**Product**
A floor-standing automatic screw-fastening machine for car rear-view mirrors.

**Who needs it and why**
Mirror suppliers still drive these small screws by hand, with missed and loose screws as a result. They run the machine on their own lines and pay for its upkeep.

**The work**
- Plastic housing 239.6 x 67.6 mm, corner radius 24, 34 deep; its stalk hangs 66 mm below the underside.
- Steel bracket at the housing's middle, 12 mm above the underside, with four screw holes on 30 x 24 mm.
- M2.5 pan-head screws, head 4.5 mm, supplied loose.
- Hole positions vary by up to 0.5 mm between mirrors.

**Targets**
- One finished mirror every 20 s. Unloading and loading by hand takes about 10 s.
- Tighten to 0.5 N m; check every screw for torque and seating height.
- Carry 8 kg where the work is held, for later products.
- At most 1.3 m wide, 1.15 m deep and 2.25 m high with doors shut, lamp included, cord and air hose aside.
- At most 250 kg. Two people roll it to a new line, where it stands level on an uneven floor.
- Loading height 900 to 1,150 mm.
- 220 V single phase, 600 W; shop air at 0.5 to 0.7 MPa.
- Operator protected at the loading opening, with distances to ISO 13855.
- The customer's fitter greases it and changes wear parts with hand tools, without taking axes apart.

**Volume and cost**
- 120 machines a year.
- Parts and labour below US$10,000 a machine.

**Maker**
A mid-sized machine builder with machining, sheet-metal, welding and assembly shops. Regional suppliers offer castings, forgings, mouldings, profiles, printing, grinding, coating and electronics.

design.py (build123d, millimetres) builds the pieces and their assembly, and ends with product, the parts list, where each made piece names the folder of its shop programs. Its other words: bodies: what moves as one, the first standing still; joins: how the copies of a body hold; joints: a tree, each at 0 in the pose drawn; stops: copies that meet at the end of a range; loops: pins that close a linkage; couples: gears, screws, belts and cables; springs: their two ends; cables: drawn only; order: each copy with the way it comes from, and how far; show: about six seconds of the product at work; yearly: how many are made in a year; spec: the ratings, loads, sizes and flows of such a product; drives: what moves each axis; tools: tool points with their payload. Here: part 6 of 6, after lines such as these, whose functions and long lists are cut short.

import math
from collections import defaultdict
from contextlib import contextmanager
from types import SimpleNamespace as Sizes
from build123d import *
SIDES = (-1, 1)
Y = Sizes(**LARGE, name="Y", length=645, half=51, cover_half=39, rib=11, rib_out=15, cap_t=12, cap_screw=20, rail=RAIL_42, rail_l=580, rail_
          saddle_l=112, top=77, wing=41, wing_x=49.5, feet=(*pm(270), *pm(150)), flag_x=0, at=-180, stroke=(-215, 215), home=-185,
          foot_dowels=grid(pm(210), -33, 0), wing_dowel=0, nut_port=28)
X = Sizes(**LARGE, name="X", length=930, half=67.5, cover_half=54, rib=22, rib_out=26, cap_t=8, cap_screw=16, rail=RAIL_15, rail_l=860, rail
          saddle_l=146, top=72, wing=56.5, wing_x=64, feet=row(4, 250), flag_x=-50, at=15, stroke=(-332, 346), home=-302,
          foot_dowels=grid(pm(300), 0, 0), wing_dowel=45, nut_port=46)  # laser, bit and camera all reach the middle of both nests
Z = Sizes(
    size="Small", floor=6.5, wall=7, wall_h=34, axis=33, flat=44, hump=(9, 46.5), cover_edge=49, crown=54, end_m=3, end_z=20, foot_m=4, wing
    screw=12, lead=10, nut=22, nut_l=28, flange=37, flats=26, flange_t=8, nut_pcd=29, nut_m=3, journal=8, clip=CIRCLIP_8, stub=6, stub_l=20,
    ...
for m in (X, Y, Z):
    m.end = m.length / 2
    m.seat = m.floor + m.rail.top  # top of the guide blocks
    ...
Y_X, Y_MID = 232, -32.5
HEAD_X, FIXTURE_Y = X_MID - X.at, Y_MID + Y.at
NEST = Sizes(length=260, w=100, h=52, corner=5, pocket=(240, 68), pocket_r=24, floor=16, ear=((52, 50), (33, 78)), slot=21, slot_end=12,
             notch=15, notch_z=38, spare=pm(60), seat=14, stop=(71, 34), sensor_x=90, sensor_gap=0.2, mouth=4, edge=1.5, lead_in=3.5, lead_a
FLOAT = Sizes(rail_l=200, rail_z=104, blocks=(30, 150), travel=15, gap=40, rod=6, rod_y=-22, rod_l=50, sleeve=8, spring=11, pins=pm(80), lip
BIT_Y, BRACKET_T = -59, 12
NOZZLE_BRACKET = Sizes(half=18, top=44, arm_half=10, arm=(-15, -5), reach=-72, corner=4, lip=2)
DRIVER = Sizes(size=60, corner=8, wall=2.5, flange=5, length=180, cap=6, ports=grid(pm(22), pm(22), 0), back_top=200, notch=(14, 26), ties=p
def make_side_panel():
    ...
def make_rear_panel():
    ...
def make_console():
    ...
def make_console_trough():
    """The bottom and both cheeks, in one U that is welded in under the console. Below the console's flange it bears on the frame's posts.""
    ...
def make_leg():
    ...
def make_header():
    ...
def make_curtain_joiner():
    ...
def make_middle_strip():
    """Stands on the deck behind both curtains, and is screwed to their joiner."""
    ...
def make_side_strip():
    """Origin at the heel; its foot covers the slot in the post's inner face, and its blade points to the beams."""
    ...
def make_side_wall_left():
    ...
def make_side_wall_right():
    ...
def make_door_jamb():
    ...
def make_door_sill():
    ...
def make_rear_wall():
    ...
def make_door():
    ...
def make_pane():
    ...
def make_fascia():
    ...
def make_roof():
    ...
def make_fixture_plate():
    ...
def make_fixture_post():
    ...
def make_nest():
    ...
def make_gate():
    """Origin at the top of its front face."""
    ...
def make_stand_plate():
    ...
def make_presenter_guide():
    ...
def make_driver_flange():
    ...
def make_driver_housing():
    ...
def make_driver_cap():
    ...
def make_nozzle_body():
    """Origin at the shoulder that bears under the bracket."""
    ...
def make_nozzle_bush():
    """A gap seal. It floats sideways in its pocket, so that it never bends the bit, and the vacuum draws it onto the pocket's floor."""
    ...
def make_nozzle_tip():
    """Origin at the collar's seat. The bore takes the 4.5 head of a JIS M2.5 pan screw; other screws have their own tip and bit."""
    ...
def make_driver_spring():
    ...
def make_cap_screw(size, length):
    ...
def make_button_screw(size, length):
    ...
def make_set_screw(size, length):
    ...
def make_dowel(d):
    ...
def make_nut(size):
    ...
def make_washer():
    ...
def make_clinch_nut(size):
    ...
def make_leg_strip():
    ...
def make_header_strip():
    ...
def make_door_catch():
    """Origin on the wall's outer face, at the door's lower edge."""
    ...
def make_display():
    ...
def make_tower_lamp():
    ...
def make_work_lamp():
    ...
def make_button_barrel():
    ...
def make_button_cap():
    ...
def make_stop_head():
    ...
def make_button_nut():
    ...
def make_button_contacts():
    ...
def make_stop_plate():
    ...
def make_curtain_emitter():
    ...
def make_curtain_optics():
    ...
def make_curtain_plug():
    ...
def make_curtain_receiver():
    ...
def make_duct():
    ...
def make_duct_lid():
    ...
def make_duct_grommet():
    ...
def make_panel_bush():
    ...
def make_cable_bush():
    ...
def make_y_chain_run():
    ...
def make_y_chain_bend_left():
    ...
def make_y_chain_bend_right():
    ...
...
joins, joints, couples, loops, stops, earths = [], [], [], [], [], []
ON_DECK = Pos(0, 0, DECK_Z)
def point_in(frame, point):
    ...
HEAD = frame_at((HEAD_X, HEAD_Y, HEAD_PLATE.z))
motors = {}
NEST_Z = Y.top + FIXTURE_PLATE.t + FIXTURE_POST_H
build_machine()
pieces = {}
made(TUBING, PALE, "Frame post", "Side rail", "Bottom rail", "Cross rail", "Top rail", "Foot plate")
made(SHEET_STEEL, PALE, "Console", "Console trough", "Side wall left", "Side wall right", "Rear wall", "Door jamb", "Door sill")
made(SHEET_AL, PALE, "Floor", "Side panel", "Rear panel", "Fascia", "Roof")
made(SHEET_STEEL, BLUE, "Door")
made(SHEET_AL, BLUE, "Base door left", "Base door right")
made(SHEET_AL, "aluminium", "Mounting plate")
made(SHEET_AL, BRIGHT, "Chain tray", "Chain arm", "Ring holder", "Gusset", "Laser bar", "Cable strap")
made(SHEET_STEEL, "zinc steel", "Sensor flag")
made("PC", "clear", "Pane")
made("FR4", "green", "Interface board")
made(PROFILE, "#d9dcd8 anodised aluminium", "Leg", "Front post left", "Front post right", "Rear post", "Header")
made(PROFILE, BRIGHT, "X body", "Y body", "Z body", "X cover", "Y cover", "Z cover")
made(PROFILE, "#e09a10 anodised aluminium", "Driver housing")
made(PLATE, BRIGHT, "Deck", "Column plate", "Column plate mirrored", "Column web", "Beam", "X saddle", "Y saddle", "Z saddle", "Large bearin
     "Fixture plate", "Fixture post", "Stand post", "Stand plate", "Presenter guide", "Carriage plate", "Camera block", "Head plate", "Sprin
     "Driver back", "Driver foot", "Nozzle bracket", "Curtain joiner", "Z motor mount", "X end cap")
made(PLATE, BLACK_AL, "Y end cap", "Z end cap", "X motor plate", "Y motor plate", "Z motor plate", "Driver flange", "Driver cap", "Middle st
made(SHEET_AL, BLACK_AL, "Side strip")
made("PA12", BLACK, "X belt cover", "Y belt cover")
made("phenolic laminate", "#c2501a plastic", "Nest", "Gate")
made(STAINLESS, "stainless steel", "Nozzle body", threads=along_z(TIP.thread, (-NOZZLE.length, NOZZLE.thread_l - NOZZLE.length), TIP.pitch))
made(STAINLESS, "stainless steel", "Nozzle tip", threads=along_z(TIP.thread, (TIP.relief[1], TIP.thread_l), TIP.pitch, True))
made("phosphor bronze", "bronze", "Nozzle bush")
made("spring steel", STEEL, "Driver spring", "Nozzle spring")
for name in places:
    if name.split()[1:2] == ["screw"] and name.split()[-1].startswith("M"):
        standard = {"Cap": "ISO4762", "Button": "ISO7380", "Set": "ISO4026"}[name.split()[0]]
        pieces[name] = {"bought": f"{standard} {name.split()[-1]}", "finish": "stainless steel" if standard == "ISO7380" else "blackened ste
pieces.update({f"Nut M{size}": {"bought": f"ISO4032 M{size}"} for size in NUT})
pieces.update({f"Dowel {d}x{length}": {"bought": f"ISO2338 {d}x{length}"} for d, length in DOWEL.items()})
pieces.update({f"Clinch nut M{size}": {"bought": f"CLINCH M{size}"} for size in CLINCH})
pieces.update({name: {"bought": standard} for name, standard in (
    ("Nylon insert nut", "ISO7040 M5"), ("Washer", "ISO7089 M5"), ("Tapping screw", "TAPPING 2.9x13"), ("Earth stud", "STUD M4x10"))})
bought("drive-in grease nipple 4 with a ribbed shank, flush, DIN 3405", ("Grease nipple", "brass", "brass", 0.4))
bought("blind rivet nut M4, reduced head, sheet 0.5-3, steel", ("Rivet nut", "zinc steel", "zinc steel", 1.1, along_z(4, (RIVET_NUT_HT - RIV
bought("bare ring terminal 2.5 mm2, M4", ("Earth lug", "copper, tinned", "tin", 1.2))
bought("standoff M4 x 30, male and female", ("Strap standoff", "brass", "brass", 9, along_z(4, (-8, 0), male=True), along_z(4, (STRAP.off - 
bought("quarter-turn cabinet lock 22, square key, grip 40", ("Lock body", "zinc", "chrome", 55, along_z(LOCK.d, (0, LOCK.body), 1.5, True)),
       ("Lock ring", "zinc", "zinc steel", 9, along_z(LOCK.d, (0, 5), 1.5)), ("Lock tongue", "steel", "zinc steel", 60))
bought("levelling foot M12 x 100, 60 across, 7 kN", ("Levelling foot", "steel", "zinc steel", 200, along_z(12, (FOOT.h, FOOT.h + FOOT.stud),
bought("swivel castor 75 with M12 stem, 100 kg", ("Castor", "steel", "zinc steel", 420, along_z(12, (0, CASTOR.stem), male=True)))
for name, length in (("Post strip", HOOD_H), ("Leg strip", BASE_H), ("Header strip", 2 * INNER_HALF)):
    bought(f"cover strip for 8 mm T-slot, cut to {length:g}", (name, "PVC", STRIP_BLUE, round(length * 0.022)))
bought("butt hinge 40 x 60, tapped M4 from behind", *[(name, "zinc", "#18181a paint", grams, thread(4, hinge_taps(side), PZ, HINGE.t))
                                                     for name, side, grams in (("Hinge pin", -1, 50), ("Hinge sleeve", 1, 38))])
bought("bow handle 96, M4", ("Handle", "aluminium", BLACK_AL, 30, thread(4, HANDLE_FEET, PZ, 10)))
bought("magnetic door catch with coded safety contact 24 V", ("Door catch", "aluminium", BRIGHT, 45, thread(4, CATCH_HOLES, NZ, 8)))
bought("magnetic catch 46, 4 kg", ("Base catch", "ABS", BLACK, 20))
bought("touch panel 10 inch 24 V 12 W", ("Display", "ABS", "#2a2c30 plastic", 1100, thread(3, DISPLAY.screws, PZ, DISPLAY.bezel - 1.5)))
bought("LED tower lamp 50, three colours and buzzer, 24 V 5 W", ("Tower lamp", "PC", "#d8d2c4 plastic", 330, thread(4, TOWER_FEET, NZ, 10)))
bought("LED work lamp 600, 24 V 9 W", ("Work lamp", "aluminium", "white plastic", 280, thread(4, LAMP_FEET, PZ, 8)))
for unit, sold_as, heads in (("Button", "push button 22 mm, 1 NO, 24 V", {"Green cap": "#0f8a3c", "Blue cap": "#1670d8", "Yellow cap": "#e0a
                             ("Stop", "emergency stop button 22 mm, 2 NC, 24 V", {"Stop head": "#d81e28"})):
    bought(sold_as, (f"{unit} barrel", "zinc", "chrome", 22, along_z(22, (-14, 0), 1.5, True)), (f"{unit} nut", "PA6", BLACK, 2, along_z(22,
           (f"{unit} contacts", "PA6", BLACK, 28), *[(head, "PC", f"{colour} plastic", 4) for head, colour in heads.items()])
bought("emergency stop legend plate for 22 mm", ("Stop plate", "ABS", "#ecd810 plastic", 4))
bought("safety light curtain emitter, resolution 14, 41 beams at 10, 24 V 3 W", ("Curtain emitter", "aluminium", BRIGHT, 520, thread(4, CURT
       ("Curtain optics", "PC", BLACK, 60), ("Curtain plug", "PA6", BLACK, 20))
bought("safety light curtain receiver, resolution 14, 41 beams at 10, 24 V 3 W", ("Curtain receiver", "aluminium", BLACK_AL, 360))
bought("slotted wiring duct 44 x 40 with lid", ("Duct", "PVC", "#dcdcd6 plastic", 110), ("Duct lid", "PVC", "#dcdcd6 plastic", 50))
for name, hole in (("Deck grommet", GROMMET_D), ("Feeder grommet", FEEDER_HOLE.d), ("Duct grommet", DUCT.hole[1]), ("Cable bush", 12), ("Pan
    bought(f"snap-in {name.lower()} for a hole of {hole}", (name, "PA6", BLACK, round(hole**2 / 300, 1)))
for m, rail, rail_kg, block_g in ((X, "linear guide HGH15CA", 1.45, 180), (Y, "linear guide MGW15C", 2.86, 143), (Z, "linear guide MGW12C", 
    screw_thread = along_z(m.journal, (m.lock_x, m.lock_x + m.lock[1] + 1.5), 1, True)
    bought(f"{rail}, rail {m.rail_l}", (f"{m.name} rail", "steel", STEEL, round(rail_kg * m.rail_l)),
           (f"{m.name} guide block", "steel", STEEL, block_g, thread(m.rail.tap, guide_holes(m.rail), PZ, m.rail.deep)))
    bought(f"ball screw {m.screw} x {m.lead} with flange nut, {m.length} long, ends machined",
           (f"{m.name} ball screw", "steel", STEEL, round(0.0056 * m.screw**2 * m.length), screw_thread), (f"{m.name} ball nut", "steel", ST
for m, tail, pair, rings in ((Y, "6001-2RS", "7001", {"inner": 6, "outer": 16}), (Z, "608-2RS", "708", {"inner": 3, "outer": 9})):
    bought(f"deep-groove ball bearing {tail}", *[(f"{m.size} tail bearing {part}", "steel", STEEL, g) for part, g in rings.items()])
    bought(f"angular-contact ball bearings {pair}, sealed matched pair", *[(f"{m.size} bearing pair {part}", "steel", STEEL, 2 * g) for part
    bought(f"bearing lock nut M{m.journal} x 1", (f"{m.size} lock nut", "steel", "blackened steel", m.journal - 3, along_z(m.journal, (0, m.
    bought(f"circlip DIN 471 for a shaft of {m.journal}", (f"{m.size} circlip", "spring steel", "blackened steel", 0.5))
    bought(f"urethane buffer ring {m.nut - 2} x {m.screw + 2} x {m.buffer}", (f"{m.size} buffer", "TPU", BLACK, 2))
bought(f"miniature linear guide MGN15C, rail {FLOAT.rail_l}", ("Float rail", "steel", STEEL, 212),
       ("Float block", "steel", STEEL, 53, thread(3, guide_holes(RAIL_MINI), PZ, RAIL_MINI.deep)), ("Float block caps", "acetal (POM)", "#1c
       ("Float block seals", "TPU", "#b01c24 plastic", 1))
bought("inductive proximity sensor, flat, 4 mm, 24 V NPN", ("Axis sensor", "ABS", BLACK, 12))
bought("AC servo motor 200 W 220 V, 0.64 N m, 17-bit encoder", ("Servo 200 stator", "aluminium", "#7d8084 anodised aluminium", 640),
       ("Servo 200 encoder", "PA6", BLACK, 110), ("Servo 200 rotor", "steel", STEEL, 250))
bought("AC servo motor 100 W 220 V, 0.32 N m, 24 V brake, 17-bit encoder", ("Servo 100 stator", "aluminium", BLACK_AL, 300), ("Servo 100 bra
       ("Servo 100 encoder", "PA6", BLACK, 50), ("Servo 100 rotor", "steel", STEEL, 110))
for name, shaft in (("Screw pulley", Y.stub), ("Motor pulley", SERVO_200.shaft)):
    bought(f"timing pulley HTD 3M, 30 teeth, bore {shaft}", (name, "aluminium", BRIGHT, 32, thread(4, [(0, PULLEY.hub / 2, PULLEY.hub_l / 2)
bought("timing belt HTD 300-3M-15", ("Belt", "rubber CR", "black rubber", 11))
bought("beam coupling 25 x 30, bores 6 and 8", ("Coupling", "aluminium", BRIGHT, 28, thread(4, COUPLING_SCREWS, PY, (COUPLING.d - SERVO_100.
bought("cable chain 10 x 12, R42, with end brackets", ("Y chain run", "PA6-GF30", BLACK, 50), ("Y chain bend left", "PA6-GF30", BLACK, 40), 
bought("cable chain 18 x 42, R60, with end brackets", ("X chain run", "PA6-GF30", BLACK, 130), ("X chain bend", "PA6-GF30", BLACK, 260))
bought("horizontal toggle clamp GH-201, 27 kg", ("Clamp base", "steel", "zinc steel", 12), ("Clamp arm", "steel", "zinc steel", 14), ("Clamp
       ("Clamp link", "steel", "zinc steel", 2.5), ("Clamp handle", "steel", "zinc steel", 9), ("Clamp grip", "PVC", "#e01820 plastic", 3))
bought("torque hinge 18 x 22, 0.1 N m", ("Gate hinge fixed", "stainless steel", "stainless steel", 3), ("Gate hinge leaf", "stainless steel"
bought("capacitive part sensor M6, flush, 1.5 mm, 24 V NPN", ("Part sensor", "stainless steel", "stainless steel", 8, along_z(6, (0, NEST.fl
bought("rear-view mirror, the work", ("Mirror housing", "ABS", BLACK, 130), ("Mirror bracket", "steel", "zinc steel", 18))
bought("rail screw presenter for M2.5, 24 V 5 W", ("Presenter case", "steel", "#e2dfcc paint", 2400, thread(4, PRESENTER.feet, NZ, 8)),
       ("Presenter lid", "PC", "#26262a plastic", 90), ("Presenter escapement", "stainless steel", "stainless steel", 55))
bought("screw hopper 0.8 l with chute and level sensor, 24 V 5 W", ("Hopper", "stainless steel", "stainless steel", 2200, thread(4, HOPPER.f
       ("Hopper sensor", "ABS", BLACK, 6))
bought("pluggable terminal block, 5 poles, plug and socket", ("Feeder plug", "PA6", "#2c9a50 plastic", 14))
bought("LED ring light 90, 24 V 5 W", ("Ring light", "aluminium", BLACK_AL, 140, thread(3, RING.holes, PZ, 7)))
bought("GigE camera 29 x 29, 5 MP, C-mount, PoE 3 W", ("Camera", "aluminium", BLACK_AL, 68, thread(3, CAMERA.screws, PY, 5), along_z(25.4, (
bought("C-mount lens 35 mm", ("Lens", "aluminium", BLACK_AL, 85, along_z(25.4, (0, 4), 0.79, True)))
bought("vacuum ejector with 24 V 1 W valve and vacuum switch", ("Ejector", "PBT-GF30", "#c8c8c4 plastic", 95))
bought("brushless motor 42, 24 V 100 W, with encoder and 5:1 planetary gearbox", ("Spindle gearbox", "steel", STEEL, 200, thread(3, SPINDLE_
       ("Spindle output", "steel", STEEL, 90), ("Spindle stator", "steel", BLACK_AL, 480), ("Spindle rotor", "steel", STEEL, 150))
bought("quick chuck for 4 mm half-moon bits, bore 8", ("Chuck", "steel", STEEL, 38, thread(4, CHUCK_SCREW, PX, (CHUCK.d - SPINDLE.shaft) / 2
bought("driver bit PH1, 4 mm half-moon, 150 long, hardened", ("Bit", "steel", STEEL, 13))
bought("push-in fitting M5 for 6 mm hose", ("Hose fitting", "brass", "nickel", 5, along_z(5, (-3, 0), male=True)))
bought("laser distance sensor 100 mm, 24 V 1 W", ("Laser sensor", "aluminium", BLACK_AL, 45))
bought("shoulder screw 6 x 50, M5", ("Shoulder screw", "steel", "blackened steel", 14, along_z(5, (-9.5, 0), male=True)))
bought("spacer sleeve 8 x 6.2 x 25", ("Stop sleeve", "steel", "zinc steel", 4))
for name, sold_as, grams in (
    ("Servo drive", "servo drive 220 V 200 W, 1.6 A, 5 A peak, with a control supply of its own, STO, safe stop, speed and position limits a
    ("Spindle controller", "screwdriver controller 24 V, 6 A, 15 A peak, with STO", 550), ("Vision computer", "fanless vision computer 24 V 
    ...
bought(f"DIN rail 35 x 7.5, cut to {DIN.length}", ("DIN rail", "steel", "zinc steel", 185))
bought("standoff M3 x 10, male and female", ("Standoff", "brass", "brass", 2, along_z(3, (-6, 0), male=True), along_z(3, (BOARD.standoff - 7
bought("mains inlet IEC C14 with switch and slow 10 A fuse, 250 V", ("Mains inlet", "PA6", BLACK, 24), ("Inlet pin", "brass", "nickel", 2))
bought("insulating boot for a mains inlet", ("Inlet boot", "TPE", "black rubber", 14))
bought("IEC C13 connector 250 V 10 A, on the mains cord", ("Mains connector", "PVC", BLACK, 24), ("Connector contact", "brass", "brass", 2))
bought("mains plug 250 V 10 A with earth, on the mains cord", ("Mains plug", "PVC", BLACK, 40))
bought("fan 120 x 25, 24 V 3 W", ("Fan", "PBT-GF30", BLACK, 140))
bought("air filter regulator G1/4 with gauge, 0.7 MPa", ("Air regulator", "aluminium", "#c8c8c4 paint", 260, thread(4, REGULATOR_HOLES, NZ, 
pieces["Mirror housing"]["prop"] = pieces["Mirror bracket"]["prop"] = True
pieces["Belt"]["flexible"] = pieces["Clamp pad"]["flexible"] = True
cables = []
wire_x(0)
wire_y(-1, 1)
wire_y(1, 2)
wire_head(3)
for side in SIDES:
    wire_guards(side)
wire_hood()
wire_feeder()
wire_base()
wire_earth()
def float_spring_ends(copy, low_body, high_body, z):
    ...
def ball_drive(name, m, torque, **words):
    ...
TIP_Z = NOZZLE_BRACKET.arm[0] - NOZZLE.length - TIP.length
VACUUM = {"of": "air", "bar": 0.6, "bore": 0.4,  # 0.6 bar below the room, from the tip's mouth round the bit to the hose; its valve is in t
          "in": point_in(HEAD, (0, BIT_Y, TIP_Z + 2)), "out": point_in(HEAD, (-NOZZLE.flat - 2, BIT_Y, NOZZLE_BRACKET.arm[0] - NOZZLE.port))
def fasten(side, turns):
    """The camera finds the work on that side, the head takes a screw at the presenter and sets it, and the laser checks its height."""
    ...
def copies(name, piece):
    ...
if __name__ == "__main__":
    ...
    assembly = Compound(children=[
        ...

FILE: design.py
        *copies("Driver spring", make_driver_spring()),  # Driver spring
        *copies("Driver flange", make_driver_flange()),  # Driver flange
        *copies("Spindle gearbox", make_spindle_gearbox()),  # Spindle gearbox
        *copies("Spindle output", make_spindle_output()),  # Spindle output
        *copies("Spindle stator", make_spindle_stator()),  # Spindle stator
        *copies("Spindle rotor", make_spindle_rotor()),  # Spindle rotor
        *copies("Driver housing", make_driver_housing()),  # Driver housing
        *copies("Driver cap", make_driver_cap()),  # Driver cap
        *copies("Cable bush", make_cable_bush()),  # Cable bush
        *copies("Chuck", make_chuck()),  # Chuck
        *copies("Nozzle body", make_nozzle_body()),  # Nozzle body
        *copies("Nozzle bush", make_nozzle_bush()),  # Nozzle bush
        *copies("Hose fitting", make_hose_fitting()),  # Hose fitting
        *copies("Bit", make_bit()),  # Bit
        *copies("Nozzle tip", make_nozzle_tip()),  # Nozzle tip
        *copies("Laser sensor", make_laser_sensor()),  # Laser sensor
        *copies("Fixture plate", make_fixture_plate()),  # Fixture plate
        *copies("Fixture post", make_fixture_post()),  # Fixture post
        *copies("Y chain run", make_y_chain_run()),  # Y chain run
        *copies("Y chain bend left", make_y_chain_bend_left()),  # Y chain bend left
        *copies("Nest", make_nest()),  # Nest
        *copies("Part sensor", make_part_sensor()),  # Part sensor
        *copies("Gate", make_gate()),  # Gate
        *copies("Gate hinge fixed", make_gate_hinge_fixed()),  # Gate hinge fixed
        *copies("Gate hinge leaf", make_gate_hinge_leaf()),  # Gate hinge leaf
        *copies("Mirror housing", make_mirror_housing()),  # Mirror housing
        *copies("Mirror bracket", make_mirror_bracket()),  # Mirror bracket
        *copies("Clamp base", make_clamp_base()),  # Clamp base
        *copies("Clamp grip", make_clamp_grip()),  # Clamp grip
        *copies("Clamp arm", make_clamp_arm()),  # Clamp arm
        *copies("Clamp pad", make_clamp_pad()),  # Clamp pad
        *copies("Clamp link", make_clamp_link()),  # Clamp link
        *copies("Clamp handle", make_clamp_handle()),  # Clamp handle
        *copies("Y chain bend right", make_y_chain_bend_right()),  # Y chain bend right
        *copies("Stand plate", make_stand_plate()),  # Stand plate
        *copies("Presenter guide", make_presenter_guide()),  # Presenter guide
        *copies("Presenter case", make_presenter_case()),  # Presenter case
        *copies("Presenter lid", make_presenter_lid()),  # Presenter lid
        *copies("Presenter escapement", make_presenter_escapement()),  # Presenter escapement
        *copies("Hopper", make_hopper()),  # Hopper
        *copies("Hopper sensor", make_hopper_sensor()),  # Hopper sensor
        *copies("Feeder plug", make_feeder_plug()),  # Feeder plug
        *copies("Curtain emitter", make_curtain_emitter()),  # Curtain emitter
        *copies("Curtain optics", make_curtain_optics()),  # Curtain optics
        *copies("Curtain plug", make_curtain_plug()),  # Curtain plug
        *copies("Duct grommet", make_duct_grommet()),  # Duct grommet
        *copies("Duct", make_duct()),  # Duct
        *copies("Duct lid", make_duct_lid()),  # Duct lid
        *copies("Header", make_header()),  # Header
        *copies("Header strip", make_header_strip()),  # Header strip
        *copies("Curtain joiner", make_curtain_joiner()),  # Curtain joiner
        *copies("Middle strip", make_middle_strip()),  # Middle strip
        *copies("Side strip", make_side_strip()),  # Side strip
        *copies("Curtain receiver", make_curtain_receiver()),  # Curtain receiver
        *copies("Fascia", make_fascia()),  # Fascia
        *copies("Display", make_display()),  # Display
        *copies("Side wall left", make_side_wall_left()),  # Side wall left
        *copies("Door jamb", make_door_jamb()),  # Door jamb
        *copies("Door sill", make_door_sill()),  # Door sill
        *copies("Door", make_door()),  # Door
        *copies("Pane", make_pane()),  # Pane
        *copies("Washer", make_washer()),  # Washer
        *copies("Door catch", make_door_catch()),  # Door catch
        *copies("Side wall right", make_side_wall_right()),  # Side wall right
        *copies("Rear wall", make_rear_wall()),  # Rear wall
        *copies("Roof", make_roof()),  # Roof
        *copies("Panel bush", make_panel_bush()),  # Panel bush
        *copies("Tower lamp", make_tower_lamp()),  # Tower lamp
        *copies("Work lamp", make_work_lamp()),  # Work lamp
        *copies("Leg", make_leg()),  # Leg
        *copies("Leg strip", make_leg_strip()),  # Leg strip
        *copies("Console", make_console()),  # Console
        *copies("Clinch nut M5", make_clinch_nut(5)),  # Clinch nut M5
        *copies("Console trough", make_console_trough()),  # Console trough
        *copies("Button barrel", make_button_barrel()),  # Button barrel
        *copies("Green cap", make_button_cap()),  # Green cap
        *copies("Button nut", make_button_nut()),  # Button nut
        *copies("Button contacts", make_button_contacts()),  # Button contacts
        *copies("Blue cap", make_button_cap()),  # Blue cap
        *copies("Yellow cap", make_button_cap()),  # Yellow cap
        *copies("Stop plate", make_stop_plate()),  # Stop plate
        *copies("Stop barrel", make_button_barrel()),  # Stop barrel
        *copies("Stop head", make_stop_head()),  # Stop head
        *copies("Stop nut", make_button_nut()),  # Stop nut
        *copies("Stop contacts", make_button_contacts()),  # Stop contacts
        *copies("Side panel", make_side_panel()),  # Side panel
        *copies("Rear panel", make_rear_panel()),  # Rear panel
        *copies("Mains inlet", make_mains_inlet()),  # Mains inlet
        *copies("Inlet pin", make_inlet_pin()),  # Inlet pin
        *copies("Inlet boot", make_inlet_boot()),  # Inlet boot

        *copies("Air regulator", make_air_regulator()),  # Air regulator
        *copies("Nut M3", make_nut(3)),  # Nut M3
        *copies("Fan", make_fan()),  # Fan
        *copies("Mains connector", make_mains_connector()),  # Mains connector
        *copies("Connector contact", make_connector_contact()),  # Connector contact
        *copies("Mains plug", make_mains_plug()),  # Mains plug
        *copies("Dowel 3x10", make_dowel(3)),  # Dowel 3x10
        *copies("Dowel 4x12", make_dowel(4)),  # Dowel 4x12
        *copies("Dowel 6x20", make_dowel(6)),  # Dowel 6x20
        *copies("Button screw M3x6", make_button_screw(3, 6)),  # Button screw M3x6
        *copies("Button screw M3x8", make_button_screw(3, 8)),  # Button screw M3x8
        *copies("Button screw M3x10", make_button_screw(3, 10)),  # Button screw M3x10
        *copies("Button screw M3x12", make_button_screw(3, 12)),  # Button screw M3x12
        *copies("Button screw M3x16", make_button_screw(3, 16)),  # Button screw M3x16
        *copies("Button screw M3x30", make_button_screw(3, 30)),  # Button screw M3x30
        *copies("Button screw M4x6", make_button_screw(4, 6)),  # Button screw M4x6
        *copies("Button screw M4x8", make_button_screw(4, 8)),  # Button screw M4x8
        *copies("Button screw M4x10", make_button_screw(4, 10)),  # Button screw M4x10
        *copies("Button screw M4x12", make_button_screw(4, 12)),  # Button screw M4x12
        *copies("Button screw M4x16", make_button_screw(4, 16)),  # Button screw M4x16
        *copies("Button screw M4x20", make_button_screw(4, 20)),  # Button screw M4x20
        *copies("Button screw M4x30", make_button_screw(4, 30)),  # Button screw M4x30
        *copies("Button screw M4x40", make_button_screw(4, 40)),  # Button screw M4x40
        *copies("Button screw M5x10", make_button_screw(5, 10)),  # Button screw M5x10
        *copies("Button screw M5x14", make_button_screw(5, 14)),  # Button screw M5x14
        *copies("Button screw M5x20", make_button_screw(5, 20)),  # Button screw M5x20
        *copies("Button screw M8x16", make_button_screw(8, 16)),  # Button screw M8x16
        *copies("Cap screw M3x10", make_cap_screw(3, 10)),  # Cap screw M3x10
        *copies("Cap screw M3x12", make_cap_screw(3, 12)),  # Cap screw M3x12
        *copies("Cap screw M3x14", make_cap_screw(3, 14)),  # Cap screw M3x14
        *copies("Cap screw M3x16", make_cap_screw(3, 16)),  # Cap screw M3x16
        *copies("Cap screw M3x20", make_cap_screw(3, 20)),  # Cap screw M3x20
        *copies("Cap screw M3x22", make_cap_screw(3, 22)),  # Cap screw M3x22
        *copies("Cap screw M3x25", make_cap_screw(3, 25)),  # Cap screw M3x25
        *copies("Cap screw M3x35", make_cap_screw(3, 35)),  # Cap screw M3x35
        *copies("Cap screw M4x10", make_cap_screw(4, 10)),  # Cap screw M4x10
        *copies("Cap screw M4x12", make_cap_screw(4, 12)),  # Cap screw M4x12
        *copies("Cap screw M4x16", make_cap_screw(4, 16)),  # Cap screw M4x16
        *copies("Cap screw M4x18", make_cap_screw(4, 18)),  # Cap screw M4x18
        *copies("Cap screw M4x20", make_cap_screw(4, 20)),  # Cap screw M4x20
        *copies("Cap screw M4x25", make_cap_screw(4, 25)),  # Cap screw M4x25
        *copies("Cap screw M4x30", make_cap_screw(4, 30)),  # Cap screw M4x30
        *copies("Cap screw M4x35", make_cap_screw(4, 35)),  # Cap screw M4x35
        *copies("Cap screw M4x60", make_cap_screw(4, 60)),  # Cap screw M4x60
        *copies("Cap screw M5x8", make_cap_screw(5, 8)),  # Cap screw M5x8
        *copies("Cap screw M5x14", make_cap_screw(5, 14)),  # Cap screw M5x14
        *copies("Cap screw M5x25", make_cap_screw(5, 25)),  # Cap screw M5x25
        *copies("Cap screw M5x30", make_cap_screw(5, 30)),  # Cap screw M5x30
        *copies("Cap screw M5x40", make_cap_screw(5, 40)),  # Cap screw M5x40
        *copies("Cap screw M5x45", make_cap_screw(5, 45)),  # Cap screw M5x45
        *copies("Cap screw M5x50", make_cap_screw(5, 50)),  # Cap screw M5x50
        *copies("Cap screw M6x16", make_cap_screw(6, 16)),  # Cap screw M6x16
        *copies("Cap screw M6x25", make_cap_screw(6, 25)),  # Cap screw M6x25
        *copies("Cap screw M8x16", make_cap_screw(8, 16)),  # Cap screw M8x16
        *copies("Cap screw M8x25", make_cap_screw(8, 25)),  # Cap screw M8x25
        *copies("Cap screw M8x30", make_cap_screw(8, 30)),  # Cap screw M8x30
        *copies("Set screw M4x4", make_set_screw(4, 4)),  # Set screw M4x4
        *copies("Set screw M4x6", make_set_screw(4, 6)),  # Set screw M4x6
        *copies("Set screw M4x8", make_set_screw(4, 8)),  # Set screw M4x8
        *copies("Set screw M5x12", make_set_screw(5, 12)),  # Set screw M5x12
    ])

product = {
    "name": "Camera-guided screw-fastening machine with two Y slides",
    "yearly": 120,
    "pieces": pieces,
    "bodies": bodies,
    "joins": joins,
    "joints": joints,
    "couples": couples,
    "loops": loops,
    "stops": [
        *stops,
        {"joint": "Driver", "at": 0, "between": ["Shoulder screw-2", "Spring block-1"]},
        {"joint": "Driver", "at": FLOAT.travel, "between": ["Stop sleeve-2", "Spring block-1"]},
        {"joint": "Nozzle", "at": 0, "between": ["Shoulder screw-1", "Driver foot-1"]},
        {"joint": "Nozzle", "at": FLOAT.travel, "between": ["Stop sleeve-1", "Driver foot-1"]},
    ],
    "springs": [float_spring_ends("Driver spring-1", "Driver", "Z", DRIVER.back_top), float_spring_ends("Nozzle spring-1", "Nozzle", "Driver", NOZZLE_BRACKET.top)],
    "drives": [
        ball_drive("X", X, 0.64), ball_drive("Y1", Y, 0.64), ball_drive("Y2", Y, 0.64), ball_drive("Z", Z, 0.32, brake=True),
        {"joint": "Spindle", "by": motors["Spindle"], "rated": 0.7, "peak": 1.96, "speed": 6000},
    ],
    "tools": [
        {"on": "Nozzle tip-1", "at": point_in(HEAD, (0, BIT_Y, TIP_Z)), "payload_kg": 0.01},
        *[{"on": f"Nest-{k + 1}", "at": point_in(ON_DECK, (side * Y_X, FIXTURE_Y, NEST_Z + NEST.floor)), "payload_kg": 8} for k, side in enumerate(SIDES)],
    ],
    "cables": cables,
    "order": steps[0],
    "show": [*fasten(-1, 6), {"move": {"Y1": 0}, "seconds": 0.5}, *fasten(1, 12), {"move": {"X": 0, "Y2": 0}, "seconds": 0.9}],
    "spec": {"grams": 200000, "volts": 220, "watts": 600, "flows": [VACUUM]},
}
